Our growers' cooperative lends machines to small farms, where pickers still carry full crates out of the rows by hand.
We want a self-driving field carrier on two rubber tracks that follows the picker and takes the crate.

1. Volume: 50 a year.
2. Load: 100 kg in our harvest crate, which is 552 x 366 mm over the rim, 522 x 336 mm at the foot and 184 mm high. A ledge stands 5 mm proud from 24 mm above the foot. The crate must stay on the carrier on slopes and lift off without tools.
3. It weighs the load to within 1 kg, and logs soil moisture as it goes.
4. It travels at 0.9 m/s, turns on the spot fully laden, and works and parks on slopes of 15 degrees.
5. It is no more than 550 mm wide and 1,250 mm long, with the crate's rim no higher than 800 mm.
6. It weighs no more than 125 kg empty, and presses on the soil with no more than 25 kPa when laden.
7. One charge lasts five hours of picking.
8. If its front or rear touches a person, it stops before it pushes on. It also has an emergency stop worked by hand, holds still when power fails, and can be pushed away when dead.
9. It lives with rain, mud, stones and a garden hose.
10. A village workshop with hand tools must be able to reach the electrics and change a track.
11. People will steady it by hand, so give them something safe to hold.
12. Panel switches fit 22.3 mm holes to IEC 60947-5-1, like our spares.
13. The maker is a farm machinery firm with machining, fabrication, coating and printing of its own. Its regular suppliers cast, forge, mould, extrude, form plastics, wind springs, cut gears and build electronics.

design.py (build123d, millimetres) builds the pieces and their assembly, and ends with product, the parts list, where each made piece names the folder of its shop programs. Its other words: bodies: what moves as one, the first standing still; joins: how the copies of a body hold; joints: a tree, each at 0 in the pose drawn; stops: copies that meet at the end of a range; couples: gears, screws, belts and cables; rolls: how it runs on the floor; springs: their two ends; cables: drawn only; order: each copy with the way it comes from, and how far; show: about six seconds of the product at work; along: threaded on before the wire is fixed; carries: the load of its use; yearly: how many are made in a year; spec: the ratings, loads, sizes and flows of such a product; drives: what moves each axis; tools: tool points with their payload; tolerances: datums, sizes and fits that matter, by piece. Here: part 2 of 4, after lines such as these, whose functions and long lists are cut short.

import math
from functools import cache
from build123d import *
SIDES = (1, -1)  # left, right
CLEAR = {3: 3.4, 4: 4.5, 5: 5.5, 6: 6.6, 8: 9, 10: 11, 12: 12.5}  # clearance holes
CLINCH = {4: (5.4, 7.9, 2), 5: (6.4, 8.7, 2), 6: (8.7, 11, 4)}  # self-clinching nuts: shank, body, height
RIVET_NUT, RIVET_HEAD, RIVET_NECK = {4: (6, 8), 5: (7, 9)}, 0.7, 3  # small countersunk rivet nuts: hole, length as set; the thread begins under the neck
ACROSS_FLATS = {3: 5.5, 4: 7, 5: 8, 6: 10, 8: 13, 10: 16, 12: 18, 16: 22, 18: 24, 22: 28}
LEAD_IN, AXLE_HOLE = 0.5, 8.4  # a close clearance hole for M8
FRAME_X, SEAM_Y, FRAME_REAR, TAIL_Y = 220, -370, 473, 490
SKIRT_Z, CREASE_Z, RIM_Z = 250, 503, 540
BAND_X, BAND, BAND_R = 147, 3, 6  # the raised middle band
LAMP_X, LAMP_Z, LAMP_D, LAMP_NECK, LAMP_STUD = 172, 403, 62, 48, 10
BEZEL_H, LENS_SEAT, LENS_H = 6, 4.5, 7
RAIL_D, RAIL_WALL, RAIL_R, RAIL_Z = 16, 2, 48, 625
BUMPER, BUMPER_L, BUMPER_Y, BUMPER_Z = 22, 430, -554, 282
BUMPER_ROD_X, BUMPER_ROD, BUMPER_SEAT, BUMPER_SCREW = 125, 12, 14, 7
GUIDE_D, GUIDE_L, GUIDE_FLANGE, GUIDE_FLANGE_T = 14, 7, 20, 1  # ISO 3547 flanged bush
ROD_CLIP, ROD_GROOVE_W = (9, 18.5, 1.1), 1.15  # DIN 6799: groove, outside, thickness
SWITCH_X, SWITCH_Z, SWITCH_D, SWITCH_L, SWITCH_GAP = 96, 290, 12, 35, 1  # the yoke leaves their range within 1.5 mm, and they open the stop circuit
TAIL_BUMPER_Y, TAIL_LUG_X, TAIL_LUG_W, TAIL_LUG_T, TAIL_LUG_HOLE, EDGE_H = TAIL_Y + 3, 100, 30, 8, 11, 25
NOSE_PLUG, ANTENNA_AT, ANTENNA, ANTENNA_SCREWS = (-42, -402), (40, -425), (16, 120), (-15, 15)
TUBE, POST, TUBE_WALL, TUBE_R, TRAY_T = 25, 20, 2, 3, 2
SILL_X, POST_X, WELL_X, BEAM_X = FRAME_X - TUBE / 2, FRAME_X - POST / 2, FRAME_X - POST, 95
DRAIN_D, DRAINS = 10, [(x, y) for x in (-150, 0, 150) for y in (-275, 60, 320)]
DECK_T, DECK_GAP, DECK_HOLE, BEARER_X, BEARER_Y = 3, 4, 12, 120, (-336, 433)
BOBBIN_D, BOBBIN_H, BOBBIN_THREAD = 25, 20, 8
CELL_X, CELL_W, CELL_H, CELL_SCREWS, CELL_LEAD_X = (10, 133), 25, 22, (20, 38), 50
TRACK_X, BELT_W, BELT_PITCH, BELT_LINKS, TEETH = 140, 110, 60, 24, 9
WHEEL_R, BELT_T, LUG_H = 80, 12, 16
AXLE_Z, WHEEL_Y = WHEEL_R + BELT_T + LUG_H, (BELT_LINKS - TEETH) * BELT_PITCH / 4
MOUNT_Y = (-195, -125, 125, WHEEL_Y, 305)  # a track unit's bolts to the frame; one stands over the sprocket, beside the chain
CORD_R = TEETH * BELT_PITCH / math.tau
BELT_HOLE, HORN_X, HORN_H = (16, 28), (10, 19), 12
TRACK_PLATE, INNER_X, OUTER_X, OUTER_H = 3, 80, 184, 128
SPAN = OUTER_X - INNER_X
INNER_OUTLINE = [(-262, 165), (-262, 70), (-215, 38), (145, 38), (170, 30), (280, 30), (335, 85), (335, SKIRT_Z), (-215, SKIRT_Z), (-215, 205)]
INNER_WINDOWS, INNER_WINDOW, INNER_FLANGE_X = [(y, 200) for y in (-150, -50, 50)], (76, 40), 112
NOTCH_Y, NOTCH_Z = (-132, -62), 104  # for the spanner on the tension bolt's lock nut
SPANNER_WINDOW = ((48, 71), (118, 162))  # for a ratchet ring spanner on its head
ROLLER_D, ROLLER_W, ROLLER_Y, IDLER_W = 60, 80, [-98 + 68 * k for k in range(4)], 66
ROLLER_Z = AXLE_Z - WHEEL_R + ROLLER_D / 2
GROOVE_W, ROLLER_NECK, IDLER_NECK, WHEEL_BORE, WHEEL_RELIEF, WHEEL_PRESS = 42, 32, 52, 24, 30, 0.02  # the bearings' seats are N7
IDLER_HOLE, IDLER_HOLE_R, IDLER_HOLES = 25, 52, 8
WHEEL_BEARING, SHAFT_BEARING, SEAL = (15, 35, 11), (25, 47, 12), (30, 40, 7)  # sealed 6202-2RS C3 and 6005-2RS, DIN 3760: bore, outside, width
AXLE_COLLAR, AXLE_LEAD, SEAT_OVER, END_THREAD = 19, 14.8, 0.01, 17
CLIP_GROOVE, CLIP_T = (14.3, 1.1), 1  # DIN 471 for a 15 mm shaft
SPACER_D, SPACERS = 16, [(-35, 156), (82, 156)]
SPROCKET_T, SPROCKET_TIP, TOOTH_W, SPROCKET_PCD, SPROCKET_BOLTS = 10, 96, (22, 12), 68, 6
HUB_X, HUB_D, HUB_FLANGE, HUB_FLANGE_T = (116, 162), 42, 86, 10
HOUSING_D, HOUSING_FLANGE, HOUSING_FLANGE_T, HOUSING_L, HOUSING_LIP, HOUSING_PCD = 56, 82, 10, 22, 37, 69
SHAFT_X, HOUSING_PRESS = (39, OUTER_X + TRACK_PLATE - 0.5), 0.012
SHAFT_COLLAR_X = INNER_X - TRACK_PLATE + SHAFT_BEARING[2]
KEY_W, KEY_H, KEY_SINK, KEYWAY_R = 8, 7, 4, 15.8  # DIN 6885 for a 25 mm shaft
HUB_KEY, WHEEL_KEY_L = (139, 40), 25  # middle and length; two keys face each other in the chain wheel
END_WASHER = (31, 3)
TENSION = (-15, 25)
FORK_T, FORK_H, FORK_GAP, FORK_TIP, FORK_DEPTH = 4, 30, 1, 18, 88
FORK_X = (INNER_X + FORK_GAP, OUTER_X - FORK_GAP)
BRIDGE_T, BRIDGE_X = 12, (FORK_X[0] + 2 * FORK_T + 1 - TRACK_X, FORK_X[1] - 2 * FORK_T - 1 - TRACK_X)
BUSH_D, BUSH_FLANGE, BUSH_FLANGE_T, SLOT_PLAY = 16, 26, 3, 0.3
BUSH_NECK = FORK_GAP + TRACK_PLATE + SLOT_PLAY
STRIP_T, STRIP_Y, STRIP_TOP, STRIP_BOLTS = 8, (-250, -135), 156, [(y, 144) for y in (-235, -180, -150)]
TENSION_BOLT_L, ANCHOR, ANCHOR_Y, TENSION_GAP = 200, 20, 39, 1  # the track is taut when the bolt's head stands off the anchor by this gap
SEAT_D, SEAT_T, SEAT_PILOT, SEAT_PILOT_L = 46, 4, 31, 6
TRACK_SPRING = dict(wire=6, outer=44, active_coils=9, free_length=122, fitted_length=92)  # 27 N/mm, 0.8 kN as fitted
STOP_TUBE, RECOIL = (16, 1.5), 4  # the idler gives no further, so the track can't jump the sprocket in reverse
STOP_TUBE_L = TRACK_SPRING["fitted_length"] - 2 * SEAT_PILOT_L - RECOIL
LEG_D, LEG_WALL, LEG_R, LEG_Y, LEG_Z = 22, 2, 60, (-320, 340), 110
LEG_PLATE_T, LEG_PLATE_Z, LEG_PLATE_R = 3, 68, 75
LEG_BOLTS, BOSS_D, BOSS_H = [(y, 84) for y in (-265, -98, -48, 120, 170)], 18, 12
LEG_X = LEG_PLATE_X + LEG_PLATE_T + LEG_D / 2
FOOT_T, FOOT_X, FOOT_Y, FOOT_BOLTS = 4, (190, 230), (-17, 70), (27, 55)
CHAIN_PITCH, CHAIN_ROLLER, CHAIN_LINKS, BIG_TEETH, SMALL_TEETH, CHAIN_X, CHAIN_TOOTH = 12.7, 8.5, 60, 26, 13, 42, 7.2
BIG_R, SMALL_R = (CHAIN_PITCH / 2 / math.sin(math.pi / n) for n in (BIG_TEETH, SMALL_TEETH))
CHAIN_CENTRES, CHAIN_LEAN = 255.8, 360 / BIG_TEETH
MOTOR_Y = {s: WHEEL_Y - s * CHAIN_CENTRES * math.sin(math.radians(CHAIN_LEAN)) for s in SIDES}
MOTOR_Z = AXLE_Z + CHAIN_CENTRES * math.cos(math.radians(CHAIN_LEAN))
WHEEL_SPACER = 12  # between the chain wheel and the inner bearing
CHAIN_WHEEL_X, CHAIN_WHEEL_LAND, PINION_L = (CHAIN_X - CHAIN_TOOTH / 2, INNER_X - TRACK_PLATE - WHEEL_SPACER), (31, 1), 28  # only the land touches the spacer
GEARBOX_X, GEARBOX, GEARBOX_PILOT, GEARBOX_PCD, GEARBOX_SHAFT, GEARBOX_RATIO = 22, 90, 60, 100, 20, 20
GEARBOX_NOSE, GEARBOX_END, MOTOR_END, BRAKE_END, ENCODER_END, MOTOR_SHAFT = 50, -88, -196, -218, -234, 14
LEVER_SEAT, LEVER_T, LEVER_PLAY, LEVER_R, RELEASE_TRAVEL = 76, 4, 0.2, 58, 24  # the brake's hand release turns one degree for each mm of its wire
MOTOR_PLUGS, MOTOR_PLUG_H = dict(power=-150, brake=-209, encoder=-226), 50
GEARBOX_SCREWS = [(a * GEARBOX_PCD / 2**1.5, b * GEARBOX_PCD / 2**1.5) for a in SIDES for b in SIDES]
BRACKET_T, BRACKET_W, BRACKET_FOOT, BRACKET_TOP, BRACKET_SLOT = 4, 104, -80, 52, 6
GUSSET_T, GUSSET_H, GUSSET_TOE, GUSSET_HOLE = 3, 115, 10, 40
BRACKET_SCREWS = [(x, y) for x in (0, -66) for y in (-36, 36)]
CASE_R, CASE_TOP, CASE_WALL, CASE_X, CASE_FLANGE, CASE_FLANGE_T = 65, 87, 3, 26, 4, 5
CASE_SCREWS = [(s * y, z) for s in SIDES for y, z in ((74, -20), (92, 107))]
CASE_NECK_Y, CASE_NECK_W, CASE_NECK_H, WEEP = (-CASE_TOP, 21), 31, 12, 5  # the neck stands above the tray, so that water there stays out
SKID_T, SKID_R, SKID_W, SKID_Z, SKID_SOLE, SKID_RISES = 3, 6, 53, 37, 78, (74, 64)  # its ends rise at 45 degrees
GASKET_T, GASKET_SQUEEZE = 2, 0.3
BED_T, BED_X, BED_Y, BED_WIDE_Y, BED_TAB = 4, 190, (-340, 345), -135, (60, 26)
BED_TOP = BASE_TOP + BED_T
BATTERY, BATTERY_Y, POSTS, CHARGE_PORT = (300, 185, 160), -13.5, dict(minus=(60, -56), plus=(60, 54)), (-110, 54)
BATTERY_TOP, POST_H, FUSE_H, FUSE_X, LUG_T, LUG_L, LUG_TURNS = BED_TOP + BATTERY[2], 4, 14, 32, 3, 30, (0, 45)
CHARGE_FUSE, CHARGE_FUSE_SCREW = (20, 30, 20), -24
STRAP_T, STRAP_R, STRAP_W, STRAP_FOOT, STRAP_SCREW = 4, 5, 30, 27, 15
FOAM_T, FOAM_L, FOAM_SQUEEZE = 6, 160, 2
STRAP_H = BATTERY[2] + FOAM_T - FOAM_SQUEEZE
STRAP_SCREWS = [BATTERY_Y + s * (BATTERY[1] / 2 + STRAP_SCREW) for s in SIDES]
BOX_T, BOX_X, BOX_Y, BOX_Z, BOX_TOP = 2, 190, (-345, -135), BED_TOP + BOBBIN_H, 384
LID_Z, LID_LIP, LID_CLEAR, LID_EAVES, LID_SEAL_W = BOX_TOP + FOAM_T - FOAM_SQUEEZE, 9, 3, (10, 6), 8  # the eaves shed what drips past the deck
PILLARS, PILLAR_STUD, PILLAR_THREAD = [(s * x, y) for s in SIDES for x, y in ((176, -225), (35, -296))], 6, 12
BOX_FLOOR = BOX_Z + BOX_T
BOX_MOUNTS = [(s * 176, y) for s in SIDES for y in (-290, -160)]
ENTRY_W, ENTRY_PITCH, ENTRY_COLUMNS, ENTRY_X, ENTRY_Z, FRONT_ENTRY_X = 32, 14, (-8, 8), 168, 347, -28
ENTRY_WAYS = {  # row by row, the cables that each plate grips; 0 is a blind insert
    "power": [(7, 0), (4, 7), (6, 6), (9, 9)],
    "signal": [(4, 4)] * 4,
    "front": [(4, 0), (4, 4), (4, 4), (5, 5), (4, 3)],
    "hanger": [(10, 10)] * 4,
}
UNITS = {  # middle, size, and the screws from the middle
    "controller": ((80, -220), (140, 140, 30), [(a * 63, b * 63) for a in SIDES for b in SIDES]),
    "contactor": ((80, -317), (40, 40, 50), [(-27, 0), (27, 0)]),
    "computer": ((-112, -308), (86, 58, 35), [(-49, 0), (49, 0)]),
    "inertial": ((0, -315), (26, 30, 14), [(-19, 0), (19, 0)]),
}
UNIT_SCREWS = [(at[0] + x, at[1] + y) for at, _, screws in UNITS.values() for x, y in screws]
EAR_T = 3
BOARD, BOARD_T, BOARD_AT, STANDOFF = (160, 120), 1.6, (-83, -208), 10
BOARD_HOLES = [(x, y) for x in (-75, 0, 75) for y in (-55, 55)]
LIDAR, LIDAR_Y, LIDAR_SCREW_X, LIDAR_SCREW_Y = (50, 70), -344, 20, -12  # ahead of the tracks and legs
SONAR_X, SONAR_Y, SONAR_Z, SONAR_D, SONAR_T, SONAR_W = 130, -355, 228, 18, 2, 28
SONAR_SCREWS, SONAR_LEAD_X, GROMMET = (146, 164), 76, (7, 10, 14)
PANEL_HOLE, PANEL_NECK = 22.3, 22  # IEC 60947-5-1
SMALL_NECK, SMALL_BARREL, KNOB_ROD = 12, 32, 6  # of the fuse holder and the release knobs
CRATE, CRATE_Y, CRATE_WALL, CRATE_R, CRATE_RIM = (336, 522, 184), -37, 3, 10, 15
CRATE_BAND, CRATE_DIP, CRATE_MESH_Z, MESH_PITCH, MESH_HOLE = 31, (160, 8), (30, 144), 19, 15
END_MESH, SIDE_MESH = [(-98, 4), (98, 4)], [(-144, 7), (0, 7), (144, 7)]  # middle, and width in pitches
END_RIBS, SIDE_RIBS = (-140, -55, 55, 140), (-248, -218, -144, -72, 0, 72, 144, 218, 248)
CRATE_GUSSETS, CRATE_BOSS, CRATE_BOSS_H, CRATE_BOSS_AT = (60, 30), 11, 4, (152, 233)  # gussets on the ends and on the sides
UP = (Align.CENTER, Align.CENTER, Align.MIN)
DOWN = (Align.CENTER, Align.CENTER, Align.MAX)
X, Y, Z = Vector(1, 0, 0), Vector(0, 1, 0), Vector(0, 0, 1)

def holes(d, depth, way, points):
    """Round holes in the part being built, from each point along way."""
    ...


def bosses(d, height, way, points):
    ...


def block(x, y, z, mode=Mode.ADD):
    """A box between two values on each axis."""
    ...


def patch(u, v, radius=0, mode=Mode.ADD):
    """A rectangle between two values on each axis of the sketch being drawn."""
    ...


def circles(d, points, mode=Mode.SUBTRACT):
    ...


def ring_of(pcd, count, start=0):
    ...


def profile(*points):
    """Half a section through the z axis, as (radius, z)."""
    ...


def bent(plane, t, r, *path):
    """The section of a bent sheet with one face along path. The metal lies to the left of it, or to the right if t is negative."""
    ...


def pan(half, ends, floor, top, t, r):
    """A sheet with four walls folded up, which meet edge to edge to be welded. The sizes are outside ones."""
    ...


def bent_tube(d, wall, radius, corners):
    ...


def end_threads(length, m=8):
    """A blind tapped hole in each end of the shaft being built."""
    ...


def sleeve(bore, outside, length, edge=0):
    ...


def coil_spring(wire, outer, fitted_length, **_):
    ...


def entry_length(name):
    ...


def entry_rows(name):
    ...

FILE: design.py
def make_battery_strap():
    y, h = BATTERY[1] / 2, STRAP_H
    with BuildPart() as strap:
        extrude(bent(Plane.YZ, STRAP_T, STRAP_R, (-y - STRAP_FOOT, 0), (-y, 0), (-y, h), (y, h), (y, 0), (y + STRAP_FOOT, 0)), amount=STRAP_W / 2, both=True)
        holes(CLEAR[6], STRAP_T, Z, [(0, at - BATTERY_Y, 0) for at in STRAP_SCREWS])
        holes(4, STRAP_T, Z, [(0, CHARGE_PORT[1] + CHARGE_FUSE_SCREW - BATTERY_Y, h)])
    return strap.part


BOARD_SCREWS = [(BOARD_AT[0] + x, BOARD_AT[1] + y) for x, y in BOARD_HOLES]
ENTRIES = {
    "power": Plane((ENTRY_X, BOX_Y[1], ENTRY_Z), x_dir=-X, z_dir=Y),
    "signal": Plane((-ENTRY_X, BOX_Y[1], ENTRY_Z), x_dir=-X, z_dir=Y),
    "front": Plane((FRONT_ENTRY_X, BOX_Y[0], ENTRY_Z), x_dir=Z, z_dir=-Y),
}


def make_electronics_box():
    with BuildPart() as box:
        add(pan(BOX_X, BOX_Y, BOX_Z, BOX_TOP, BOX_T, BOX_T))
        holes(CLEAR[6], BOX_T, Z, [(x, y, BOX_Z) for x, y in BOX_MOUNTS])
        holes(CLINCH[4][0], BOX_T, Z, [(x, y, BOX_Z) for x, y in UNIT_SCREWS + PILLARS])
        holes(4.2, BOX_T, Z, [(x, y, BOX_Z) for x, y in BOARD_SCREWS])
        for name, plane in ENTRIES.items():
            with BuildSketch(plane):
                RectangleRounded(ENTRY_W + 0.2, entry_length(name) + 0.2, 3)
            extrude(amount=-BOX_T, mode=Mode.SUBTRACT)
    return box.part


LID_Y = (BOX_Y[0] - LID_EAVES[0], BOX_Y[1] + LID_EAVES[1])


def make_box_lid():
    (front, rear), x, low, corner = LID_Y, BOX_X + LID_CLEAR, LID_Z - LID_LIP, BOX_T + 0.5
    with BuildPart() as lid:  # the front edge has no lip, so that the lid can be tilted and drawn out under the front load cells
        extrude(bent(Plane.XZ.offset(-front), BOX_T, BOX_T, (-x, low), (-x, LID_Z), (x, LID_Z), (x, low)), amount=rear - front - corner, dir=Y)
        extrude(bent(Plane.YZ, BOX_T, BOX_T, (front, LID_Z), (rear, LID_Z), (rear, low)), amount=x - corner, both=True)
        holes(CLEAR[4], BOX_T, Z, [(x, y, LID_Z) for x, y in PILLARS])
    return lid.part


def make_lid_seal():
    with BuildPart() as seal:  # the box's walls press into it
        with BuildSketch():
            for grow, mode in ((1, Mode.ADD), (1 - LID_SEAL_W, Mode.SUBTRACT)):
                patch((-BOX_X - grow, BOX_X + grow), (BOX_Y[0] - grow, BOX_Y[1] + grow), 2, mode)
        extrude(amount=-FOAM_T)
    return seal.part


def make_control_board():
    with BuildPart() as board:
        with BuildSketch():
            Rectangle(*BOARD)
            circles(3.2, BOARD_HOLES)
        extrude(amount=BOARD_T)
    return board.part


def make_sonar_bracket():
    with BuildPart() as bracket:
        section = bent(Plane.XZ, SONAR_T, SONAR_T, (SONAR_SCREWS[-1] + 8, SKIRT_Z), (SONAR_X, SKIRT_Z), (SONAR_X, SONAR_Z - SONAR_W / 2))
        extrude(section, amount=SONAR_W / 2, both=True)
        holes(CLEAR[4], SONAR_T, -Z, [(x, 0, SKIRT_Z) for x in SONAR_SCREWS])
        holes(SONAR_D + 0.5, SONAR_T, X, [(SONAR_X, 0, SONAR_Z)])
    return bracket.part


# ---------------------------------------------------------------- Track units. Round pieces lie along z, which points outward.

HOUSING_SCREWS = [(WHEEL_Y + y, AXLE_Z + z) for y, z in ring_of(HOUSING_PCD, 4)]
AXLE_SCREWS = [(y, ROLLER_Z) for y in ROLLER_Y] + [(ANCHOR_Y, AXLE_Z)]
CASE_HOLES = [(WHEEL_Y + y, AXLE_Z + z) for y, z in CASE_SCREWS]


def track_plate_holes():
    """What both plates of a track share."""
    circles(HOUSING_D + 0.2, [(WHEEL_Y, AXLE_Z)])
    circles(CLEAR[6], HOUSING_SCREWS)
    circles(AXLE_HOLE, AXLE_SCREWS + SPACERS + STRIP_BOLTS)
    with Locations((-WHEEL_Y + sum(TENSION) / 2, AXLE_Z)):
        SlotOverall(TENSION[1] - TENSION[0] + BUSH_D, BUSH_D + SLOT_PLAY, mode=Mode.SUBTRACT)


def inner_plate(side):
    back, top = INNER_X - TRACK_PLATE, SKIRT_Z - 2 * TRACK_PLATE - 4
    ends = [y for y, z in INNER_OUTLINE if z == SKIRT_Z]
    with BuildPart() as plate:
        with BuildSketch(Plane.YZ.offset(back)) as web:
            Polygon(*[(y, min(z, top)) for y, z in INNER_OUTLINE], align=None)
            fillet([v for v in web.vertices() if v.Y < top - 1], 20)
            track_plate_holes()
            circles(CLINCH[5][0], CASE_HOLES)
            with Locations(*INNER_WINDOWS):
                SlotOverall(*INNER_WINDOW, mode=Mode.SUBTRACT)
        extrude(amount=TRACK_PLATE)
        flange = bent(Plane.XZ.offset(-sum(ends) / 2), -TRACK_PLATE, TRACK_PLATE, (back, top), (back, SKIRT_Z), (INNER_FLANGE_X, SKIRT_Z))
        extrude(flange, amount=abs(ends[0] - ends[1]) / 2, both=True)
        holes(CLEAR[10], TRACK_PLATE, -Z, [(BEAM_X, y, SKIRT_Z) for y in MOUNT_Y])
        if side < 0:
            mirror(about=Plane.YZ, mode=Mode.REPLACE)
    return plate.part


def make_left_inner_plate():
    return inner_plate(1)


def make_right_inner_plate():
    return inner_plate(-1)


def make_outer_plate():
    with BuildPart() as plate:
        with BuildSketch(Plane.YZ):
            with Locations((0, AXLE_Z)):
                SlotCenterToCenter(2 * WHEEL_Y, OUTER_H)
            patch(NOTCH_Y, (NOTCH_Z, SKIRT_Z), 12, Mode.SUBTRACT)
            patch(*SPANNER_WINDOW, 6, Mode.SUBTRACT)
            track_plate_holes()
        extrude(amount=TRACK_PLATE / 2, both=True)
    return plate.part


def make_leg_boss():
    return sleeve(8, BOSS_D, BOSS_H, LEAD_IN)


LEG_TOP = SKIRT_Z - FOOT_T
LEG_PATH = [(0, LEG_Y[0], LEG_TOP), (0, LEG_Y[0], LEG_Z), (0, LEG_Y[1], LEG_Z), (0, LEG_Y[1], LEG_TOP)]


def make_leg():
    return bent_tube(LEG_D, LEG_WALL, LEG_R, LEG_PATH)


def make_leg_plate():
    with BuildPart() as plate:
        with BuildSketch(Plane.YZ):
            patch((LEG_Y[0] - 6, LEG_Y[1] + 6), (LEG_PLATE_Z, RIM_Z), LEG_PLATE_R)
            patch((LEG_Y[0] + 4, LEG_Y[1] - 4), (LEG_Z + 4, RIM_Z), LEG_R - 4, Mode.SUBTRACT)
            patch((SEAM_Y, TAIL_Y), (LEG_PLATE_Z + LEG_PLATE_R, RAIL_Z), mode=Mode.SUBTRACT)
            circles(CLEAR[8], LEG_BOLTS)
        extrude(amount=LEG_PLATE_T / 2, both=True)
    return plate.part


def make_leg_foot():
    with BuildPart() as foot:
        with BuildSketch():
            patch([x - LEG_X for x in FOOT_X], FOOT_Y, 5)
            circles(CLEAR[8], [(SILL_X - LEG_X, y) for y in FOOT_BOLTS])
            circles(6, [(0, 0)])  # vents the tube
        extrude(amount=FOOT_T / 2, both=True)
    return foot.part


def grooved_wheel(d, width, neck):
    """A twin wheel that straddles the belt's horns, with a bearing seat in each face."""
    r, w, g, seat, deep = d / 2, width / 2, GROOVE_W / 2, (WHEEL_BEARING[1] - WHEEL_PRESS) / 2, WHEEL_BEARING[2]
    half = [(WHEEL_BORE / 2, w - deep - 1), (WHEEL_RELIEF / 2, w - deep - 1), (WHEEL_RELIEF / 2, w - deep), (seat, w - deep), (seat, w - LEAD_IN), (seat + LEAD_IN, w),
            (r - 1, w), (r, w - 1), (r, g), (neck / 2, g)]
    return profile(*half, *[(x, -z) for x, z in half[::-1]])


def make_roller():
    with BuildPart() as roller:
        revolve(grooved_wheel(ROLLER_D, ROLLER_W, ROLLER_NECK), Axis.Z)
    return roller.part


def make_idler():
    with BuildPart() as idler:
        revolve(grooved_wheel(2 * WHEEL_R, IDLER_W, IDLER_NECK), Axis.Z)
        holes(IDLER_HOLE, IDLER_W, Z, [(x, y, -IDLER_W / 2) for x, y in ring_of(2 * IDLER_HOLE_R, IDLER_HOLES)])
    return idler.part


def wheel_axle(start, end, width):
    """From x = start to end, with a collar between the bearings of a wheel of that width and a circlip's groove outside each."""
    length, middle, c = end - start, TRACK_X - start, LEAD_IN
    lead, seat, collar, w = AXLE_LEAD / 2, (WHEEL_BEARING[0] + SEAT_OVER) / 2, AXLE_COLLAR / 2, width / 2
    groove, edge = CLIP_GROOVE[0] / 2, w + CLIP_GROOVE[1]
    half = [(collar, w - WHEEL_BEARING[2]), (seat, w - WHEEL_BEARING[2]), (seat, w), (groove, w), (groove, edge), (seat, edge), (seat, edge + 1.5), (lead, edge + 2)]
    with BuildPart() as axle:
        revolve(profile((0, 0), (lead - c, 0), (lead, c), *[(r, middle - z) for r, z in half[::-1]], *[(r, middle + z) for r, z in half],
                        (lead, length - c), (lead - c, length), (0, length)), Axis.Z)
        end_threads(length)
    return axle.part


def make_roller_axle():
    return wheel_axle(INNER_X, OUTER_X, ROLLER_W)


def make_idler_axle():
    return wheel_axle(FORK_X[0] + FORK_T, FORK_X[1] - FORK_T, IDLER_W)


def make_plate_spacer():
    with BuildPart() as spacer:
        Cylinder(SPACER_D / 2, SPAN, align=UP)
        chamfer(spacer.edges().filter_by(GeomType.CIRCLE), LEAD_IN)
        end_threads(SPAN)
    return spacer.part


def make_idler_fork():
    inner, outer = (x - TRACK_X for x in FORK_X)
    back = FORK_DEPTH + FORK_T
    with BuildPart() as fork:  # the origin is the idler's middle
        extrude(bent(Plane.XY, -FORK_T, FORK_T, (inner, -FORK_TIP), (inner, back), (outer, back), (outer, -FORK_TIP)), amount=FORK_H / 2, both=True)
        holes(AXLE_HOLE, outer - inner, X, [(inner, 0, 0)])
        holes(CLEAR[12], FORK_T, -Y, [(0, back, 0)])
    return fork.part


def make_fork_bridge():
    with BuildPart() as bridge:  # the tension bolt's nut, which leads its push out to the fork's arms
        block(BRIDGE_X, (0, BRIDGE_T), (-FORK_H / 2, FORK_H / 2))
        holes(12, BRIDGE_T, Y, [(0, 0, 0)])
    return bridge.part


def make_slide_bush():
    bore, r, flange, top = AXLE_HOLE / 2, BUSH_D / 2, BUSH_FLANGE / 2, BUSH_NECK + BUSH_FLANGE_T
    with BuildPart() as bush:
        revolve(profile((bore, 0), (r - LEAD_IN, 0), (r, LEAD_IN), (r, BUSH_NECK), (flange, BUSH_NECK), (flange, top - LEAD_IN), (flange - LEAD_IN, top), (bore, top)), Axis.Z)
    return bush.part


def make_wear_strip():
    with BuildPart() as strip:  # takes the ground's push on the fork
        with BuildSketch(Plane.YZ):
            patch(STRIP_Y, (AXLE_Z + FORK_H / 2 + SLOT_PLAY, STRIP_TOP), 3)
            circles(8, STRIP_BOLTS)
        extrude(amount=STRIP_T / 2, both=True)
    return strip.part


def make_spring_anchor():
    with BuildPart() as anchor:
        Box(ANCHOR, ANCHOR, SPAN, align=UP)
        holes(CLEAR[12], ANCHOR, Y, [(0, -ANCHOR / 2, TRACK_X - INNER_X)])
        end_threads(SPAN)
    return anchor.part


def make_spring_seat():
    bore, r, pilot, top = CLEAR[12] / 2, SEAT_D / 2, SEAT_PILOT / 2, SEAT_T + SEAT_PILOT_L
    with BuildPart() as seat:
        revolve(profile((bore, 0), (r, 0), (r, SEAT_T), (pilot, SEAT_T), (pilot, top - 1), (pilot - 1, top), (bore, top)), Axis.Z)
    return seat.part


def make_spring_stop():
    return sleeve(STOP_TUBE[0] - 2 * STOP_TUBE[1], STOP_TUBE[0], STOP_TUBE_L)


def make_track_spring():
    return coil_spring(**TRACK_SPRING)


def make_sprocket():
    root, tip = (w / 2 for w in TOOTH_W)
    with BuildPart() as sprocket:
        with BuildSketch() as outline:
            Circle(WHEEL_R)
            with PolarLocations(0, TEETH):
                Polygon((root, WHEEL_R - 2), (tip, SPROCKET_TIP), (-tip, SPROCKET_TIP), (-root, WHEEL_R - 2), align=None)
            fillet([v for v in outline.vertices() if math.hypot(v.X, v.Y) > SPROCKET_TIP], 4)
            circles(HUB_D + 0.2, [(0, 0)])
            circles(CLEAR[8], ring_of(SPROCKET_PCD, SPROCKET_BOLTS))
            circles(20, ring_of(118, TEETH, 90))
        extrude(amount=SPROCKET_T / 2, both=True)
    return sprocket.part


HUB_L, HUB_FACE = HUB_X[1] - HUB_X[0], TRACK_X - SPROCKET_T / 2 - HUB_X[0]


def make_sprocket_hub():
    bore, r, flange, back, c = SHAFT_BEARING[0] / 2, HUB_D / 2, HUB_FLANGE / 2, HUB_FACE - HUB_FLANGE_T, LEAD_IN
    with BuildPart() as hub:
        revolve(profile((bore + c, 0), (r - c, 0), (r, c), (r, back), (flange, back), (flange, HUB_FACE), (r, HUB_FACE), (r, HUB_L - c), (r - c, HUB_L),
                        (bore + c, HUB_L), (bore, HUB_L - c), (bore, c)), Axis.Z)
        block((0, KEYWAY_R), (-KEY_W / 2, KEY_W / 2), (0, HUB_L), Mode.SUBTRACT)
        holes(8, HUB_FLANGE_T, Z, [(x, y, back) for x, y in ring_of(SPROCKET_PCD, SPROCKET_BOLTS)])
    return hub.part


SHAFT_L = SHAFT_X[1] - SHAFT_X[0]
HUB_KEYWAY = (HUB_KEY[0] - SHAFT_X[0], HUB_KEY[1])  # middle, length
WHEEL_KEYWAY = ((WHEEL_KEY_L - KEY_W) / 2, WHEEL_KEY_L + KEY_W)  # open at the shaft's end
SHAFT_SEAT = SHAFT_BEARING[0] + SEAT_OVER  # the bearings are pressed on; the keyed hub and chain wheel sit H7/k5
KEY_FLOOR = SHAFT_SEAT / 2 - KEY_SINK


def make_sprocket_shaft():
    r, collar, c = SHAFT_SEAT / 2, SEAL[0] / 2, LEAD_IN
    low, high = SHAFT_COLLAR_X - SHAFT_X[0], HUB_X[0] - SHAFT_X[0]
    with BuildPart() as shaft:
        revolve(profile((0, 0), (r - c, 0), (r, c), (r, low), (collar - c, low), (collar, low + 1), (collar, high), (r, high), (r, SHAFT_L - c), (r - c, SHAFT_L), (0, SHAFT_L)), Axis.Z)
        end_threads(SHAFT_L)
        for s, (middle, length) in ((1, HUB_KEYWAY), (1, WHEEL_KEYWAY), (-1, WHEEL_KEYWAY)):
            with BuildSketch(Plane.YZ.offset(s * KEY_FLOOR)):
                with Locations((0, middle)):
                    SlotOverall(length, KEY_W, rotation=90)
            extrude(amount=s * KEY_H, mode=Mode.SUBTRACT)
    return shaft.part


def make_bearing_housing():
    seat, seal, lip, r, flange, c = (SHAFT_BEARING[1] - HOUSING_PRESS) / 2, SEAL[1] / 2, HOUSING_LIP / 2, HOUSING_D / 2, HOUSING_FLANGE / 2, LEAD_IN
    face, floor = TRACK_PLATE + HOUSING_FLANGE_T, HOUSING_L - SEAL[2]
    with BuildPart() as housing:  # z = 0 is the end of its spigot
        revolve(profile((seat + c, 0), (r - c, 0), (r, c), (r, TRACK_PLATE), (flange, TRACK_PLATE), (flange, face), (r, face), (r, HOUSING_L - c), (r - c, HOUSING_L),
                        (seal + c, HOUSING_L), (seal, HOUSING_L - 1), (seal, floor), (lip, floor), (lip, SHAFT_BEARING[2]), (seat, SHAFT_BEARING[2]), (seat, c)), Axis.Z)
        holes(6, HOUSING_FLANGE_T, Z, [(x, y, TRACK_PLATE) for x, y in ring_of(HOUSING_PCD, 4)])
    return housing.part


def make_seal_sleeve():
    return sleeve(SHAFT_BEARING[0] + 0.1, SEAL[0], OUTER_X + TRACK_PLATE - SHAFT_BEARING[2] - HUB_X[1], LEAD_IN)


def make_wheel_spacer():
    return sleeve(SHAFT_BEARING[0] + 0.1, CHAIN_WHEEL_LAND[0], WHEEL_SPACER, LEAD_IN)


def make_end_washer():
    return sleeve(AXLE_HOLE, *END_WASHER)


def make_motor_bracket():
    height, face = MOTOR_Z - BED_TOP, GEARBOX_X + BRACKET_T
    with BuildPart() as bracket:  # the gearbox slides in the slots to tighten the chain
        extrude(bent(Plane.XZ, BRACKET_T, BRACKET_T, (BRACKET_FOOT, 0), (face, 0), (face, height + BRACKET_TOP)), amount=BRACKET_W / 2, both=True)
        holes(CLEAR[6], BRACKET_T, Z, [(x, y, 0) for x, y in BRACKET_SCREWS])
        with BuildSketch(Plane.YZ.offset(GEARBOX_X)):
            with Locations((0, height)):
                SlotCenterToCenter(BRACKET_SLOT, GEARBOX_PILOT + 0.3, rotation=90)
                with Locations(*GEARBOX_SCREWS):
                    SlotCenterToCenter(BRACKET_SLOT, CLEAR[6], rotation=90)
        extrude(amount=BRACKET_T, mode=Mode.SUBTRACT)
    return bracket.part


def make_bracket_gusset():
    face = GEARBOX_X + BRACKET_T
    with BuildPart() as gusset:
        with BuildSketch(Plane.XZ):
            Polygon((BRACKET_FOOT, 0), (face, 0), (face, GUSSET_H), (face - GUSSET_TOE, GUSSET_H), (BRACKET_FOOT, GUSSET_TOE), align=None)
            circles(GUSSET_HOLE, [(face - GUSSET_HOLE + 3, GUSSET_HOLE - 3)])
        extrude(amount=GUSSET_T / 2, both=True)
    return gusset.part


def make_chain_skid():
    (front, rear), sole = SKID_RISES, SKID_SOLE / 2
    with BuildPart() as skid:  # rides over stones ahead of the chain case
        extrude(bent(Plane.YZ, -SKID_T, SKID_R, (-sole - front, front), (-sole, 0), (sole, 0), (sole + rear, rear)), amount=SKID_W / 2, both=True)
        holes(DRAIN_D, SKID_T, -Z, [(0, 0, 0)])
    return skid.part


CASE_H, CASE_DEPTH = SKIRT_Z - AXLE_Z - 0.3, INNER_X - TRACK_PLATE - GASKET_T + GASKET_SQUEEZE - CASE_X


def case_outline(grow, ears=False):
    """The chain case from the side, about the sprocket's axis."""
    r, top = CASE_R + grow, CASE_TOP + grow
    touch = math.atan2(CASE_H, top) - math.acos(r / math.hypot(top, CASE_H))
    x, y = r * math.cos(touch), r * math.sin(touch)
    with BuildSketch() as outline:
        with BuildLine():
            Polyline((x, y), (top, CASE_H), (-top, CASE_H), (-x, y))
            ThreePointArc((-x, y), (0, -r), (x, y))
        make_face()
        if ears:
            circles(20, CASE_SCREWS, Mode.ADD)
    return outline.sketch


def make_chain_case():
    (front, rear), wall, roof = CASE_NECK_Y, CASE_WALL, CASE_H - CASE_WALL
    with BuildPart() as case:
        extrude(case_outline(0), amount=CASE_DEPTH, dir=Z)
        extrude(Pos(0, 0, CASE_DEPTH) * case_outline(CASE_FLANGE, True), amount=CASE_FLANGE_T, dir=-Z)
        extrude(Pos(0, 0, wall) * case_outline(-wall), amount=CASE_DEPTH, dir=Z, mode=Mode.SUBTRACT)
        block((1 - CASE_TOP, CASE_TOP - 1), (roof, CASE_H), (0, CASE_DEPTH))
        block((front, rear), (roof, CASE_H + CASE_NECK_H), (0, CASE_NECK_W))
        block((front + wall, rear - wall), (roof, CASE_H + CASE_NECK_H), (wall, CASE_NECK_W - wall), Mode.SUBTRACT)
        holes(CLEAR[5], CASE_FLANGE_T, -Z, [(x, y, CASE_DEPTH) for x, y in CASE_SCREWS])
        holes(WEEP, 2 * wall, Y, [(0, -CASE_R, CASE_DEPTH / 2)])
    return case.part


def make_case_gasket():
    with BuildPart() as gasket:
        extrude(case_outline(CASE_FLANGE, True), amount=GASKET_T, dir=Z)
        extrude(case_outline(-CASE_WALL), amount=GASKET_T, dir=Z, mode=Mode.SUBTRACT)
        block((-BED_X, BED_X), (CASE_H - 8, CASE_H + 1), (0, GASKET_T), Mode.SUBTRACT)
        holes(CLEAR[5], GASKET_T, Z, [(x, y, 0) for x, y in CASE_SCREWS])
    return gasket.part


# ---------------------------------------------------------------- Bought units

def on_belt(s):
    """The place s mm along the belt's cords from its rearmost point: z points out of the loop."""
    quarter, half = CORD_R * math.pi / 2, BELT_LINKS * BELT_PITCH / 2
    turn, s = 180 * (s // half), s % half
    run = min(max(s - quarter, 0), 2 * WHEEL_Y)
    return Rot(turn, 0, 0) * Pos(0, WHEEL_Y - run, 0) * Rot(math.degrees((s - run) / CORD_R) - 90, 0, 0)


def make_track():
    with BuildPart() as teeth:
        for s in SIDES:
            for z, x, w in ((WHEEL_R + BELT_T - 3, (7, BELT_W / 2), 30), (AXLE_Z, (12, BELT_W / 2 - 5), 12)):  # lugs
                with BuildSketch(Plane.XY.offset(z)):
                    patch([s * v for v in x], (-w / 2, w / 2))
            loft()
            for z, x, w in ((WHEEL_R + 1, HORN_X, 24), (WHEEL_R - HORN_H, (HORN_X[0] + 2, HORN_X[1] - 2), 10)):  # guide horns
                with BuildSketch(Plane.XY.offset(z)):
                    patch([s * v for v in x], (-w / 2, w / 2))
            loft()
    with BuildPart() as track:
        with BuildSketch(Plane.YZ):
            SlotCenterToCenter(2 * WHEEL_Y, 2 * (WHEEL_R + BELT_T))
            SlotCenterToCenter(2 * WHEEL_Y, 2 * WHEEL_R, mode=Mode.SUBTRACT)
        extrude(amount=BELT_W / 2, both=True)
        with Locations(*[on_belt((k + 0.5) * BELT_PITCH) for k in range(BELT_LINKS)]):
            add(teeth.part)
        with Locations(*[on_belt(k * BELT_PITCH) * Pos(0, 0, CORD_R) for k in range(BELT_LINKS)]):
            Box(*BELT_HOLE, 2 * BELT_T, mode=Mode.SUBTRACT)
    return track.part


def make_chain():
    big = [Vector(-BIG_R, 0).rotate(Axis.Z, -360 * k / BIG_TEETH) for k in range(8)]
    small = [Vector(CHAIN_CENTRES, 0) + Vector(SMALL_R, 0).rotate(Axis.Z, 360 * k / SMALL_TEETH) for k in (3, 2, 1, 0)]
    count = CHAIN_LINKS // 2 - len(big) - len(small) + 2
    half = big + [big[-1] + (small[0] - big[-1]) * (k / count) for k in range(1, count)] + small
    pins = half + [Vector(p.X, -p.Y) for p in half[-2:0:-1]]
    links = [Location((a + b) / 2, math.degrees(math.atan2((b - a).Y, (b - a).X))) for a, b in zip(pins, pins[1:] + pins[:1])]
    with BuildPart() as chain:
        for s in SIDES:
            for z, some, height in ((3.9, links[::2], 11.6), (5.5, links[1::2], 10.4)):
                with BuildSketch(Plane.XY.offset(s * z)):
                    with Locations(*some):
                        SlotCenterToCenter(CHAIN_PITCH, height)
                extrude(amount=s * 1.6)
        with Locations(*pins):
            Cylinder(CHAIN_ROLLER / 2, 7.8)
    return chain.part


def chain_wheel(teeth, radius, bore, hub, length):
    seat = CHAIN_ROLLER / 2 + 0.15
    with BuildPart() as wheel:
        with BuildSketch():
            Circle(radius + 4)
            with PolarLocations(radius, teeth):
                Circle(seat, mode=Mode.SUBTRACT)
                Polygon((-1.8, -0.9 * seat), (5, -seat - 2.7), (5, seat + 2.7), (-1.8, 0.9 * seat), align=None, mode=Mode.SUBTRACT)
        extrude(amount=CHAIN_TOOTH)
        Cylinder(hub / 2, length, align=UP)
        holes(bore, length, Z, [(0, 0, 0)])
    return wheel.part


PINION_HUB, PINION_SCREW = 37, 19
PINION_KEY = (6, 6, 32, CHAIN_WHEEL_X[0] - GEARBOX_X + PINION_L / 2)  # width, height, length, middle


def make_chain_wheel():
    length, (land, rise) = CHAIN_WHEEL_X[1] - CHAIN_WHEEL_X[0], CHAIN_WHEEL_LAND
    with BuildPart() as wheel:
        add(chain_wheel(BIG_TEETH, BIG_R, SHAFT_BEARING[0], 50, length - rise))
        add(sleeve(SHAFT_BEARING[0], land, length))
        block((-KEYWAY_R, KEYWAY_R), (-KEY_W / 2, KEY_W / 2), (0, length), Mode.SUBTRACT)
    return wheel.part


def make_chain_pinion():
    with BuildPart() as pinion:
        add(chain_wheel(SMALL_TEETH, SMALL_R, GEARBOX_SHAFT, PINION_HUB, PINION_L))
        block((0, GEARBOX_SHAFT / 2 + 2.8), (-PINION_KEY[0] / 2, PINION_KEY[0] / 2), (0, PINION_L), Mode.SUBTRACT)
        holes(5, PINION_HUB / 2, -X, [(0, 0, PINION_SCREW)])
    return pinion.part


def make_key(width, height, length, square_end=False):
    with BuildPart() as key:  # DIN 6885 A, or AB with one square end; on x = 0
        with BuildSketch(Plane.YZ):
            SlotOverall(length, width, rotation=90)
            if square_end:
                patch((-width / 2, width / 2), (-length / 2, 0))
        extrude(amount=height)
    return key.part


def square_flange(size, corner, z):
    with BuildSketch(Plane.XY.offset(z)) as flange:
        Rectangle(size, size)
        chamfer(flange.vertices(), corner)
    return flange.sketch


def motor_plug(name, d, foot):
    bosses(d, MOTOR_PLUG_H - foot, Y, [(0, foot, MOTOR_PLUGS[name])])


def make_gearbox_case():
    with BuildPart() as case:  # z = 0 is the face on the bracket
        extrude(square_flange(GEARBOX, 5, 0), amount=-12)
        extrude(square_flange(86, 8, GEARBOX_END), amount=12)
        Cylinder(40, -GEARBOX_END, align=DOWN)
        Cylinder(GEARBOX_PILOT / 2, 3, align=UP)
        revolve(profile((0, 3), (12.5, 3), (12.5, -20), (33, -20), (33, -72), (14, -72), (14, GEARBOX_END), (0, GEARBOX_END)), Axis.Z, mode=Mode.SUBTRACT)
        holes(6, 12, -Z, [(x, y, 0) for x, y in GEARBOX_SCREWS])
    return case.part


def make_gearbox_output():
    r = GEARBOX_SHAFT / 2
    with BuildPart() as output:  # shaft and planet carriers
        revolve(profile((0, GEARBOX_NOSE), (r - 1, GEARBOX_NOSE), (r, GEARBOX_NOSE - 1), (r, 4), (12.45, 4), (12.45, -20.1), (32.5, -20.1), (32.5, -71.9), (10.5, -71.9), (10.5, -50), (0, -50)), Axis.Z)
        with Locations((r - 3.5, 0, PINION_KEY[3])):
            add(make_key(*PINION_KEY[:3]), mode=Mode.SUBTRACT)
    return output.part


def make_motor_stator():
    r = MOTOR_SHAFT / 2 + 0.05
    with BuildPart() as stator:
        extrude(square_flange(86, 12, GEARBOX_END), amount=MOTOR_END - GEARBOX_END)
        motor_plug("power", 22, 40)
        revolve(profile((0, GEARBOX_END), (r, GEARBOX_END), (r, GEARBOX_END - 10), (24, GEARBOX_END - 10), (24, MOTOR_END + 10), (r, MOTOR_END + 10), (r, MOTOR_END), (0, MOTOR_END)), Axis.Z, mode=Mode.SUBTRACT)
    return stator.part


def make_motor_rotor():
    r, front, rear = MOTOR_SHAFT / 2, GEARBOX_END - 10.1, MOTOR_END + 10.1
    with BuildPart() as rotor:  # sun wheel, magnets, and the tail for brake and encoder
        revolve(profile((0, -51), (10, -51), (10, -71), (r, -71), (r, front), (23.4, front), (23.4, rear), (r, rear), (r, ENCODER_END + 4), (0, ENCODER_END + 4)), Axis.Z)
    return rotor.part


def make_brake():
    with BuildPart() as brake:  # coil, springs and pressure plate
        bosses(84, MOTOR_END - BRAKE_END - LEVER_T - 2 * LEVER_PLAY, Z, [(0, 0, BRAKE_END)])
        bosses(LEVER_SEAT, MOTOR_END - BRAKE_END, Z, [(0, 0, BRAKE_END)])
        motor_plug("brake", 12, 38)
        holes(64, 7, -Z, [(0, 0, MOTOR_END)])
        holes(MOTOR_SHAFT + 4, MOTOR_END - BRAKE_END, Z, [(0, 0, BRAKE_END)])
    return brake.part

def make_release_lever():
    with BuildPart() as lever:  # a ring whose ramps lift the brake's pressure plate when it is turned either way
        with BuildSketch():
            Circle(LEVER_SEAT / 2 + 5)
            patch((-6, 6), (-LEVER_R - 6, 0), 5)
            circles(LEVER_SEAT + LEVER_PLAY, [(0, 0)])
            circles(3, [(0, -LEVER_R)])
        extrude(amount=LEVER_T / 2, both=True)
    return lever.part


def make_encoder():
    with BuildPart() as encoder:
        bosses(56, BRAKE_END - ENCODER_END, Z, [(0, 0, ENCODER_END)])
        motor_plug("encoder", 13, 24)
        holes(MOTOR_SHAFT + 1, BRAKE_END - ENCODER_END - 3, -Z, [(0, 0, BRAKE_END)])
    return encoder.part


def make_bearing_ring(bearing, inner):
    bore, outside, width = bearing
    between = bore + 0.32 * (outside - bore)
    return sleeve(bore, between, width) if inner else sleeve(between + 0.2, outside, width, 0.3)


def make_lamp():
    r = LAMP_D / 2
    with BuildPart() as lamp:  # z = 0 lies on the nose
        revolve(profile((0, -14), (LAMP_STUD / 2, -14), (LAMP_STUD / 2, 0), (LAMP_NECK / 2, 0), (LAMP_NECK / 2, BAND + 0.5), (r, BAND + 0.5), (r, BEZEL_H), (r - 3.5, BEZEL_H),
                        (r - 3.5, LENS_SEAT), (r - 8, LENS_SEAT), (8, 1.5), (0, 1.5)), Axis.Z)
        fillet(lamp.edges().filter_by(GeomType.CIRCLE).filter_by(lambda e: e.radius == r).sort_by(Axis.Z)[-1], 2)
        holes(5, 12, Z, [(0, 0, -14)])  # the lead leaves through the stud
    return lamp.part


def make_lamp_lens():
    r = LAMP_D / 2 - 3.6
    with BuildPart() as lens:
        with BuildSketch(Plane.XZ):
            with BuildLine():
                Polyline((0, LENS_H), (0, LENS_SEAT), (r, LENS_SEAT), (r, LENS_SEAT + 0.5))
                TangentArc((0, LENS_H), (r, LENS_SEAT + 0.5), tangent=(1, 0))
            make_face()
        revolve(axis=Axis.Z)
    return lens.part


def mesh(plane, panels):
    """The diamond holes of the crate's panels, and the slots above them."""
    low, high = CRATE_MESH_Z
    with BuildSketch(plane) as diamonds:
        for middle, across in panels:
            up = (high - low) // MESH_PITCH
            with Locations(*[(middle + i * MESH_PITCH / 2, (low + high) / 2 + j * MESH_PITCH / 2) for i in range(-across, across + 1) for j in range(-up, up + 1) if (i + j) % 2]):
                RegularPolygon(MESH_HOLE / 2, 4)
            for s in SIDES:
                edge = middle + s * across * MESH_PITCH / 2
                patch((edge, edge + s * MESH_HOLE / 2), (0, CRATE[2]), mode=Mode.SUBTRACT)
        for z in ((0, low), (high, CRATE[2])):
            patch((-CRATE[1], CRATE[1]), z, mode=Mode.SUBTRACT)
        for middle, _ in panels:
            for s in SIDES:
                patch((middle + s * 4, middle + s * 30), (CRATE[2] - CRATE_BAND + 4, CRATE[2] - CRATE_BAND + 10))
    return diamonds.sketch


def make_crate():
    w, l, h = CRATE
    x, y, band = w / 2, l / 2, h - CRATE_BAND

    def gussets(wall, depth):
        return (-wall + 1, band - depth), (wall - 1, band - depth), (wall + CRATE_RIM - 1, band - 1), (-wall - CRATE_RIM + 1, band - 1)

    with BuildPart() as crate:
        for grow, z0, z1 in ((0, 0, h), (CRATE_RIM, h - CRATE_WALL, h), (CRATE_RIM, band - CRATE_WALL, band), (5, CRATE_MESH_Z[0] - 6, CRATE_MESH_Z[0] - 3)):
            with BuildSketch(Plane.XY.offset(z0)):
                RectangleRounded(w + 2 * grow, l + 2 * grow, CRATE_R)
            extrude(amount=z1 - z0)
        with BuildSketch(Plane.XY.offset(band)):
            with Locations(*[(at, 0) for at in END_RIBS]):
                Rectangle(CRATE_WALL, l + 2 * CRATE_RIM - 1)
            with Locations(*[(0, at) for at in SIDE_RIBS]):
                Rectangle(w + 2 * CRATE_RIM - 1, CRATE_WALL)
        extrude(amount=CRATE_BAND - CRATE_WALL)
        for at in END_RIBS:  # gussets under the band
            with BuildSketch(Plane.YZ.offset(at)):
                Polygon(*gussets(y, CRATE_GUSSETS[0]), align=None)
            extrude(amount=CRATE_WALL / 2, both=True)
        for at in (SIDE_RIBS[0], SIDE_RIBS[-1]):
            with BuildSketch(Plane.XZ.offset(at)):
                Polygon(*gussets(x, CRATE_GUSSETS[1]), align=None)
            extrude(amount=CRATE_WALL / 2, both=True)
        block((-x - CRATE_RIM, x + CRATE_RIM), (-CRATE_DIP[0], CRATE_DIP[0]), (h - CRATE_DIP[1] - CRATE_WALL, h - CRATE_DIP[1]))
        block((-w, w), (-CRATE_DIP[0] + CRATE_WALL, CRATE_DIP[0] - CRATE_WALL), (h - CRATE_DIP[1], h), Mode.SUBTRACT)
        bosses(CRATE_BOSS, w + 2 * CRATE_BOSS_H, X, [(-x - CRATE_BOSS_H, s * CRATE_BOSS_AT[1], band - CRATE_BOSS) for s in SIDES])
        bosses(CRATE_BOSS, l + 2 * CRATE_BOSS_H, Y, [(s * CRATE_BOSS_AT[0], -y - CRATE_BOSS_H, band - CRATE_BOSS) for s in SIDES])
        for z0, z1 in ((0, 5), (5 + CRATE_WALL, h)):
            with BuildSketch(Plane.XY.offset(z0)):
                RectangleRounded(w - 2 * CRATE_WALL, l - 2 * CRATE_WALL, CRATE_R - CRATE_WALL)
            extrude(amount=z1 - z0, mode=Mode.SUBTRACT)
        extrude(mesh(Plane.XZ, END_MESH), amount=y + 0.5, both=True, mode=Mode.SUBTRACT)
        extrude(mesh(Plane.YZ, SIDE_MESH), amount=x + 0.5, both=True, mode=Mode.SUBTRACT)
    return crate.part


def make_load_cell():
    with BuildPart() as cell:
        block(CELL_X, (-CELL_W / 2, CELL_W / 2), (-CELL_H / 2, CELL_H / 2))
        with BuildSketch(Plane.XZ):
            circles(16, [(66, 0), (84, 0)], Mode.ADD)
            patch((66, 84), (-4, 4))
        extrude(amount=CELL_W, both=True, mode=Mode.SUBTRACT)
        holes(CLEAR[6], CELL_H, Z, [(x, 0, -CELL_H / 2) for x in (*CELL_SCREWS, BEARER_X)])
        bosses(9, 8, Y, [(CELL_LEAD_X, CELL_W / 2, 0)])
    return cell.part


def make_rubber_mount():
    with BuildPart() as mount:
        Cylinder(BOBBIN_D / 2, BOBBIN_H, align=UP)
        holes(6, BOBBIN_THREAD, Z, [(0, 0, 0), (0, 0, BOBBIN_H - BOBBIN_THREAD)])
    return mount.part


def make_battery():
    posts = [(x, y - BATTERY_Y, BATTERY[2]) for x, y in POSTS.values()]
    with BuildPart() as battery:
        Box(*BATTERY, align=UP)
        fillet(battery.edges(), 6)
        bosses(18, POST_H, Z, posts + [(CHARGE_PORT[0], CHARGE_PORT[1] - BATTERY_Y, BATTERY[2])])
        holes(8, 14, -Z, [(x, y, z + POST_H) for x, y, z in posts])
    return battery.part


def make_fuse():
    with BuildPart() as fuse:  # its tongue lies on the plus post; the lead has a terminal of its own, behind the link
        block((-10, FUSE_X), (-10, 10), (0, LUG_T))
        block((FUSE_X - 20, FUSE_X + 12), (-12, 12), (-POST_H, FUSE_H))
        holes(AXLE_HOLE, LUG_T, Z, [(0, 0, 0)])
        holes(8, FUSE_H, Z, [(FUSE_X, 0, 0)])
    return fuse.part


def make_charge_fuse():
    with BuildPart() as holder:
        Box(*CHARGE_FUSE, align=UP)
        block((-7, 7), (CHARGE_FUSE_SCREW - 6, 0), (0, STRAP_T))
        holes(CLEAR[4], STRAP_T, Z, [(0, CHARGE_FUSE_SCREW, 0)])
    return holder.part


def make_cable_lug():
    with BuildPart() as lug:
        Cylinder(8, LUG_T, align=UP)
        block((0, LUG_L), (-5, 5), (0, LUG_T))
        bosses(10, 18, X, [(LUG_L - 18, 0, 5)])
        holes(AXLE_HOLE, LUG_T, Z, [(0, 0, 0)])
    return lug.part


def make_terminal_cap():
    with BuildPart() as cap:  # grips the head of a terminal bolt
        Cylinder(10, HEX_HEAD[8] + 2, align=UP)
        chamfer(cap.edges().filter_by(GeomType.CIRCLE).sort_by(Axis.Z)[-1], 1.5)
        extrude(hexagon(ACROSS_FLATS[8] - 0.3), amount=HEX_HEAD[8], mode=Mode.SUBTRACT)
    return cap.part


def make_strap_pad():
    with BuildPart() as pad:
        Box(STRAP_W, FOAM_L, FOAM_T, align=DOWN)
    return pad.part


def make_unit(name):
    """A cased electronic unit with its fixing ears."""
    _, (w, l, h), screws = UNITS[name]
    with BuildPart() as unit:
        if name == "contactor":
            Cylinder(w / 2, h, align=UP)
        else:
            Box(w, l, h, align=UP)
        reach = max(x for x, _ in screws) + 6
        block((-reach, reach), (-7, 7), (0, EAR_T))
        holes(12, h, Z, [(x, y, EAR_T) for x, y in screws])
        holes(CLEAR[4], EAR_T, Z, [(x, y, 0) for x, y in screws])
    return unit.part


def make_cable_entry(name):
    half = entry_length(name) / 2
    with BuildPart() as entry:  # z = 0 lies on the wall's outside
        for grow, z0, z1 in ((0, -7, 0), (3, 0, 3)):
            with BuildSketch(Plane.XY.offset(z0)):
                RectangleRounded(ENTRY_W + 2 * grow, 2 * (half + grow), 3 + grow)
            extrude(amount=z1 - z0)
        with BuildSketch(Plane.YZ):  # catches behind the wall
            Polygon((-half - 0.7, -BOX_T - 0.1), (-half, -6), (half, -6), (half + 0.7, -BOX_T - 0.1), align=None)
        extrude(amount=8, both=True)
        for y, ways in zip(entry_rows(name), ENTRY_WAYS[name]):
            for x, d in zip(ENTRY_COLUMNS, ways):
                if d:
                    holes(d, 10, Z, [(x, y, -7)])
    return entry.part


def make_lid_pillar():
    height = LID_Z - BOX_FLOOR
    with BuildPart() as pillar:
        extrude(hexagon(ACROSS_FLATS[4]), amount=height)
        revolve(shank(4, PILLAR_STUD), Axis.Z)
        holes(4, PILLAR_THREAD, -Z, [(0, 0, height)])
    return pillar.part


def make_deck_plug():
    return barrel(DECK_HOLE + 0.3, DECK_T, DECK_HOLE + 4, 2)


def make_antenna():
    with BuildPart() as antenna:
        Cylinder(ANTENNA[0] / 2, ANTENNA[1], align=UP)
        fillet(antenna.edges().filter_by(GeomType.CIRCLE).sort_by(Axis.Z)[-1], 5)
        block([x * 1.4 for x in ANTENNA_SCREWS], (-9, 9), (0, EAR_T))
        holes(CLEAR[4], EAR_T, Z, [(x, 0, 0) for x in ANTENNA_SCREWS])
    return antenna.part


def make_safety_edge():
    with BuildPart() as edge:  # a hollow rubber profile on y = 0 that switches after 3 mm, and gives 12 more
        block((-BUMPER_L / 2, BUMPER_L / 2), (0, EDGE_H), (-BUMPER / 2, BUMPER / 2))
        fillet(edge.edges().filter_by(Axis.X).group_by(Axis.Y)[-1], BUMPER / 2 - 1)
    return edge.part


def make_lidar():
    w, h = LIDAR
    with BuildPart() as lidar:  # hangs from z = 0
        Box(w, w, h / 2, align=DOWN)
        fillet(lidar.edges().filter_by(Axis.Z), 4)
        revolve(profile((0, -h / 2), (w / 2 - 2, -h / 2), (w / 2 - 5, -h), (0, -h)), Axis.Z)
        bosses(GROMMET[1] - 1, 6, Z, [(0, LIDAR_SCREW_Y, 0)])
        holes(3, 6, -Z, [(s * LIDAR_SCREW_X, LIDAR_SCREW_Y, 0) for s in SIDES])
    return lidar.part


def barrel(d, inside, head, height, edge=1):
    """A fitting that bears on z = 0 with its head, and passes the wall with a threaded barrel."""
    with BuildPart() as fitting:
        Cylinder(head / 2, height, align=UP)
        chamfer(fitting.edges().filter_by(GeomType.CIRCLE).sort_by(Axis.Z)[-1], edge)
        Cylinder(d / 2, inside, align=DOWN)
    return fitting.part


def make_stop_button():
    with BuildPart() as button:
        add(barrel(PANEL_NECK, 14, 29, 12))
        bosses(40, 11, Z, [(0, 0, 12)])
        fillet(button.edges().filter_by(GeomType.CIRCLE).sort_by(Axis.Z)[-1], 7)
    return button.part


def make_isolator_knob():
    with BuildPart() as knob:
        add(barrel(PANEL_NECK, 14, 44, 8))
        block((-5, 5), (-20, 20), (8, 22))
    return knob.part


def make_release_sleeve():
    with BuildPart() as body:
        add(barrel(SMALL_NECK, SMALL_BARREL, 20, 4))
        holes(KNOB_ROD + 0.1, SMALL_BARREL + 4, -Z, [(0, 0, 4)])
    return body.part


def make_release_knob():
    r = KNOB_ROD / 2
    with BuildPart() as knob:  # pulled out and twisted, it holds its brake off
        revolve(profile((0, -SMALL_BARREL), (r, -SMALL_BARREL), (r, 4), (6, 4), (6, 16), (13, 19), (13, 24), (11, 26), (0, 26)), Axis.Z)
    return knob.part


def switch_block(d, depth):
    with BuildPart() as body:  # screws onto the barrel, behind the panel
        Cylinder(d / 2, depth, align=UP)
        holes(PANEL_NECK, 14, Z, [(0, 0, 0)])
    return body.part


def make_bumper_switch():
    with BuildPart() as switch:  # z = 0 is its sensing face
        Cylinder(SWITCH_D / 2, SWITCH_L, align=UP)
    return switch.part


def make_nose_plug():
    with BuildPart() as plug:
        block((-9, 9), (-20, 20), (0, 18))
        block((0, 22), (-7, 7), (0, EAR_T))
        holes(CLEAR[4], EAR_T, Z, [(16, 0, 0)])
    return plug.part


def make_grommet():
    bore, waist, lip = (d / 2 for d in GROMMET)
    with BuildPart() as grommet:
        revolve(profile((bore, -2), (waist - 0.5, -2), (waist + 0.7, 0), (waist, 0), (waist, TRAY_T), (lip, TRAY_T), (lip, TRAY_T + 2), (bore, TRAY_T + 2)), Axis.Z)
    return grommet.part


def make_guide_bush():
    bore, r, flange = BUMPER_ROD / 2 + 0.03, GUIDE_D / 2, GUIDE_FLANGE / 2
    with BuildPart() as bush:  # z = 0 is the flange's face
        revolve(profile((bore, 0), (flange, 0), (flange, GUIDE_FLANGE_T), (r, GUIDE_FLANGE_T), (r, GUIDE_L), (bore, GUIDE_L)), Axis.Z)
    return bush.part


# ---------------------------------------------------------------- Standard parts

BUTTON = {3: (5.7, 1.65, 2), 4: (7.6, 2.2, 2.5), 6: (10.5, 3.3, 4), 8: (14, 4.4, 5)}  # ISO 7380: head, height, key
CAP = {5: (8.5, 4), 6: (10, 5), 8: (13, 6)}  # ISO 4762: head, key
HEX_HEAD = {5: 3.5, 6: 4, 8: 5.3, 10: 6.4, 12: 7.5}  # ISO 4017
NUT = {12: 10.8}  # ISO 4032
THIN_NUT = {5: 2.7, 10: 5, 12: 6, 16: 5, 18: 4, 22: 5}  # ISO 4035, and the lock nuts of fittings
LOCK_NUT = {3: (2.4, 4), 10: (8.4, 11.4)}  # ISO 10511, and ISO 7040 for M10


def hexagon(across, z=0):
    with BuildSketch(Plane.XY.offset(z)) as section:
        RegularPolygon(across / 2, 6, major_radius=False)
    return section.sketch


def shank(m, length):
    c = min(0.12 * m, 0.6)
    return profile((0, 0), (m / 2, 0), (m / 2, c - length), (m / 2 - c, -length), (0, -length))


@cache
def make_button_screw(m, length):
    head, high, key = BUTTON[m]
    with BuildPart() as screw:
        with BuildSketch(Plane.XZ):
            with BuildLine():
                Polyline((0.2 * head, high), (0, high), (0, 0), (head / 2, 0), (head / 2, 0.15 * high))
                RadiusArc((0.2 * head, high), (head / 2, 0.15 * high), 0.6 * head)
            make_face()
        revolve(axis=Axis.Z)
        revolve(shank(m, length), Axis.Z)
        extrude(hexagon(key, high), amount=-0.6 * high, mode=Mode.SUBTRACT)
    return screw.part


@cache
def make_cap_screw(m, length):
    head, key = CAP[m]
    with BuildPart() as screw:
        revolve(profile((0, 0), (head / 2, 0), (head / 2, 0.9 * m), (head / 2 - 0.1 * m, m), (0, m)), Axis.Z)
        revolve(shank(m, length), Axis.Z)
        extrude(hexagon(key, m), amount=-0.55 * m, mode=Mode.SUBTRACT)
    return screw.part


@cache
def make_hex_bolt(m, length):
    with BuildPart() as bolt:
        extrude(hexagon(ACROSS_FLATS[m]), amount=HEX_HEAD[m])
        revolve(shank(m, length), Axis.Z)
    return bolt.part


@cache
def make_set_screw(m, length):
    with BuildPart() as screw:
        revolve(shank(m, length), Axis.Z)
        extrude(hexagon(m / 2), amount=-0.4 * length, mode=Mode.SUBTRACT)
    return screw.part


@cache
def make_nut(m, height, collar=0):
    with BuildPart() as nut:
        extrude(hexagon(ACROSS_FLATS[m]), amount=height)
        if collar:
            Cylinder(0.47 * ACROSS_FLATS[m], collar, align=UP)
        holes(m, max(height, collar), Z, [(0, 0, 0)])
    return nut.part


@cache
def make_clinch_nut(m):
    neck, body, height = CLINCH[m]
    with BuildPart() as nut:
        revolve(profile((m / 2, -0.9), (neck / 2, -0.9), (neck / 2, 0), (body / 2, 0), (body / 2, height), (m / 2, height)), Axis.Z)
    return nut.part


@cache
def make_rivet_nut(m):
    (d, length), neck, c = RIVET_NUT[m], m / 2 + 0.3, 0.4
    with BuildPart() as nut:  # z = 0 is its mouth; setting it raises a bulge behind the wall, which isn't drawn
        revolve(profile((neck, 0), (d / 2 + RIVET_HEAD, 0), (d / 2, -RIVET_HEAD), (d / 2, c - length), (d / 2 - c, -length), (m / 2, -length), (m / 2, -RIVET_NECK), (neck, -RIVET_NECK)), Axis.Z)
    return nut.part


def make_circlip():
    r = CLIP_GROOVE[0] / 2
    with BuildPart() as clip:
        with BuildSketch():
            circles(2 * r + 3.4, [(0, -0.5)], Mode.ADD)
            circles(3.6, [(s * 2.8, r + 1.1) for s in SIDES], Mode.ADD)
            circles(1.7, [(s * 2.8, r + 1.3) for s in SIDES])
            circles(2 * r, [(0, 0)])
            patch((-1.2, 1.2), (0, 2 * r), mode=Mode.SUBTRACT)
        extrude(amount=-CLIP_T)
    return clip.part


def make_rod_clip():
    groove, outside, t = ROD_CLIP
    with BuildPart() as clip:
        add(sleeve(groove, outside, t))
        block((-0.42 * groove, 0.42 * groove), (0, -outside), (0, t), Mode.SUBTRACT)
    return clip.part


# ---------------------------------------------------------------- Assembly

def across(side, x, y, z, way=1):
    """A place on that side whose z axis points outward, or inward if way is -1."""
    return Pos(side * x, y, z) * Rot(0, 90 * side * way, 0)


def facing(point, way):
    return Plane(point, z_dir=way).location


def turned(side):
    return Rot(0, 0, 90 - 90 * side)


def on_motor(side, z=0):
    return Plane((side * (GEARBOX_X + z), MOTOR_Y[side], MOTOR_Z), x_dir=Y * side, z_dir=X * side).location


def on_chain(side, x, y, z):
    """The x axis points along the line from the chain wheel to the pinion."""
    return Plane((side * x, y, z), x_dir=Vector(0, MOTOR_Y[side] - WHEEL_Y, MOTOR_Z - AXLE_Z), z_dir=X * side).location


def on_case(side, x):
    return Plane((side * x, WHEEL_Y, AXLE_Z), x_dir=Y * side, z_dir=X * side).location


def on_rod(side, y, way=1):
    return facing((side * TRACK_X, y, AXLE_Z), Y * way)
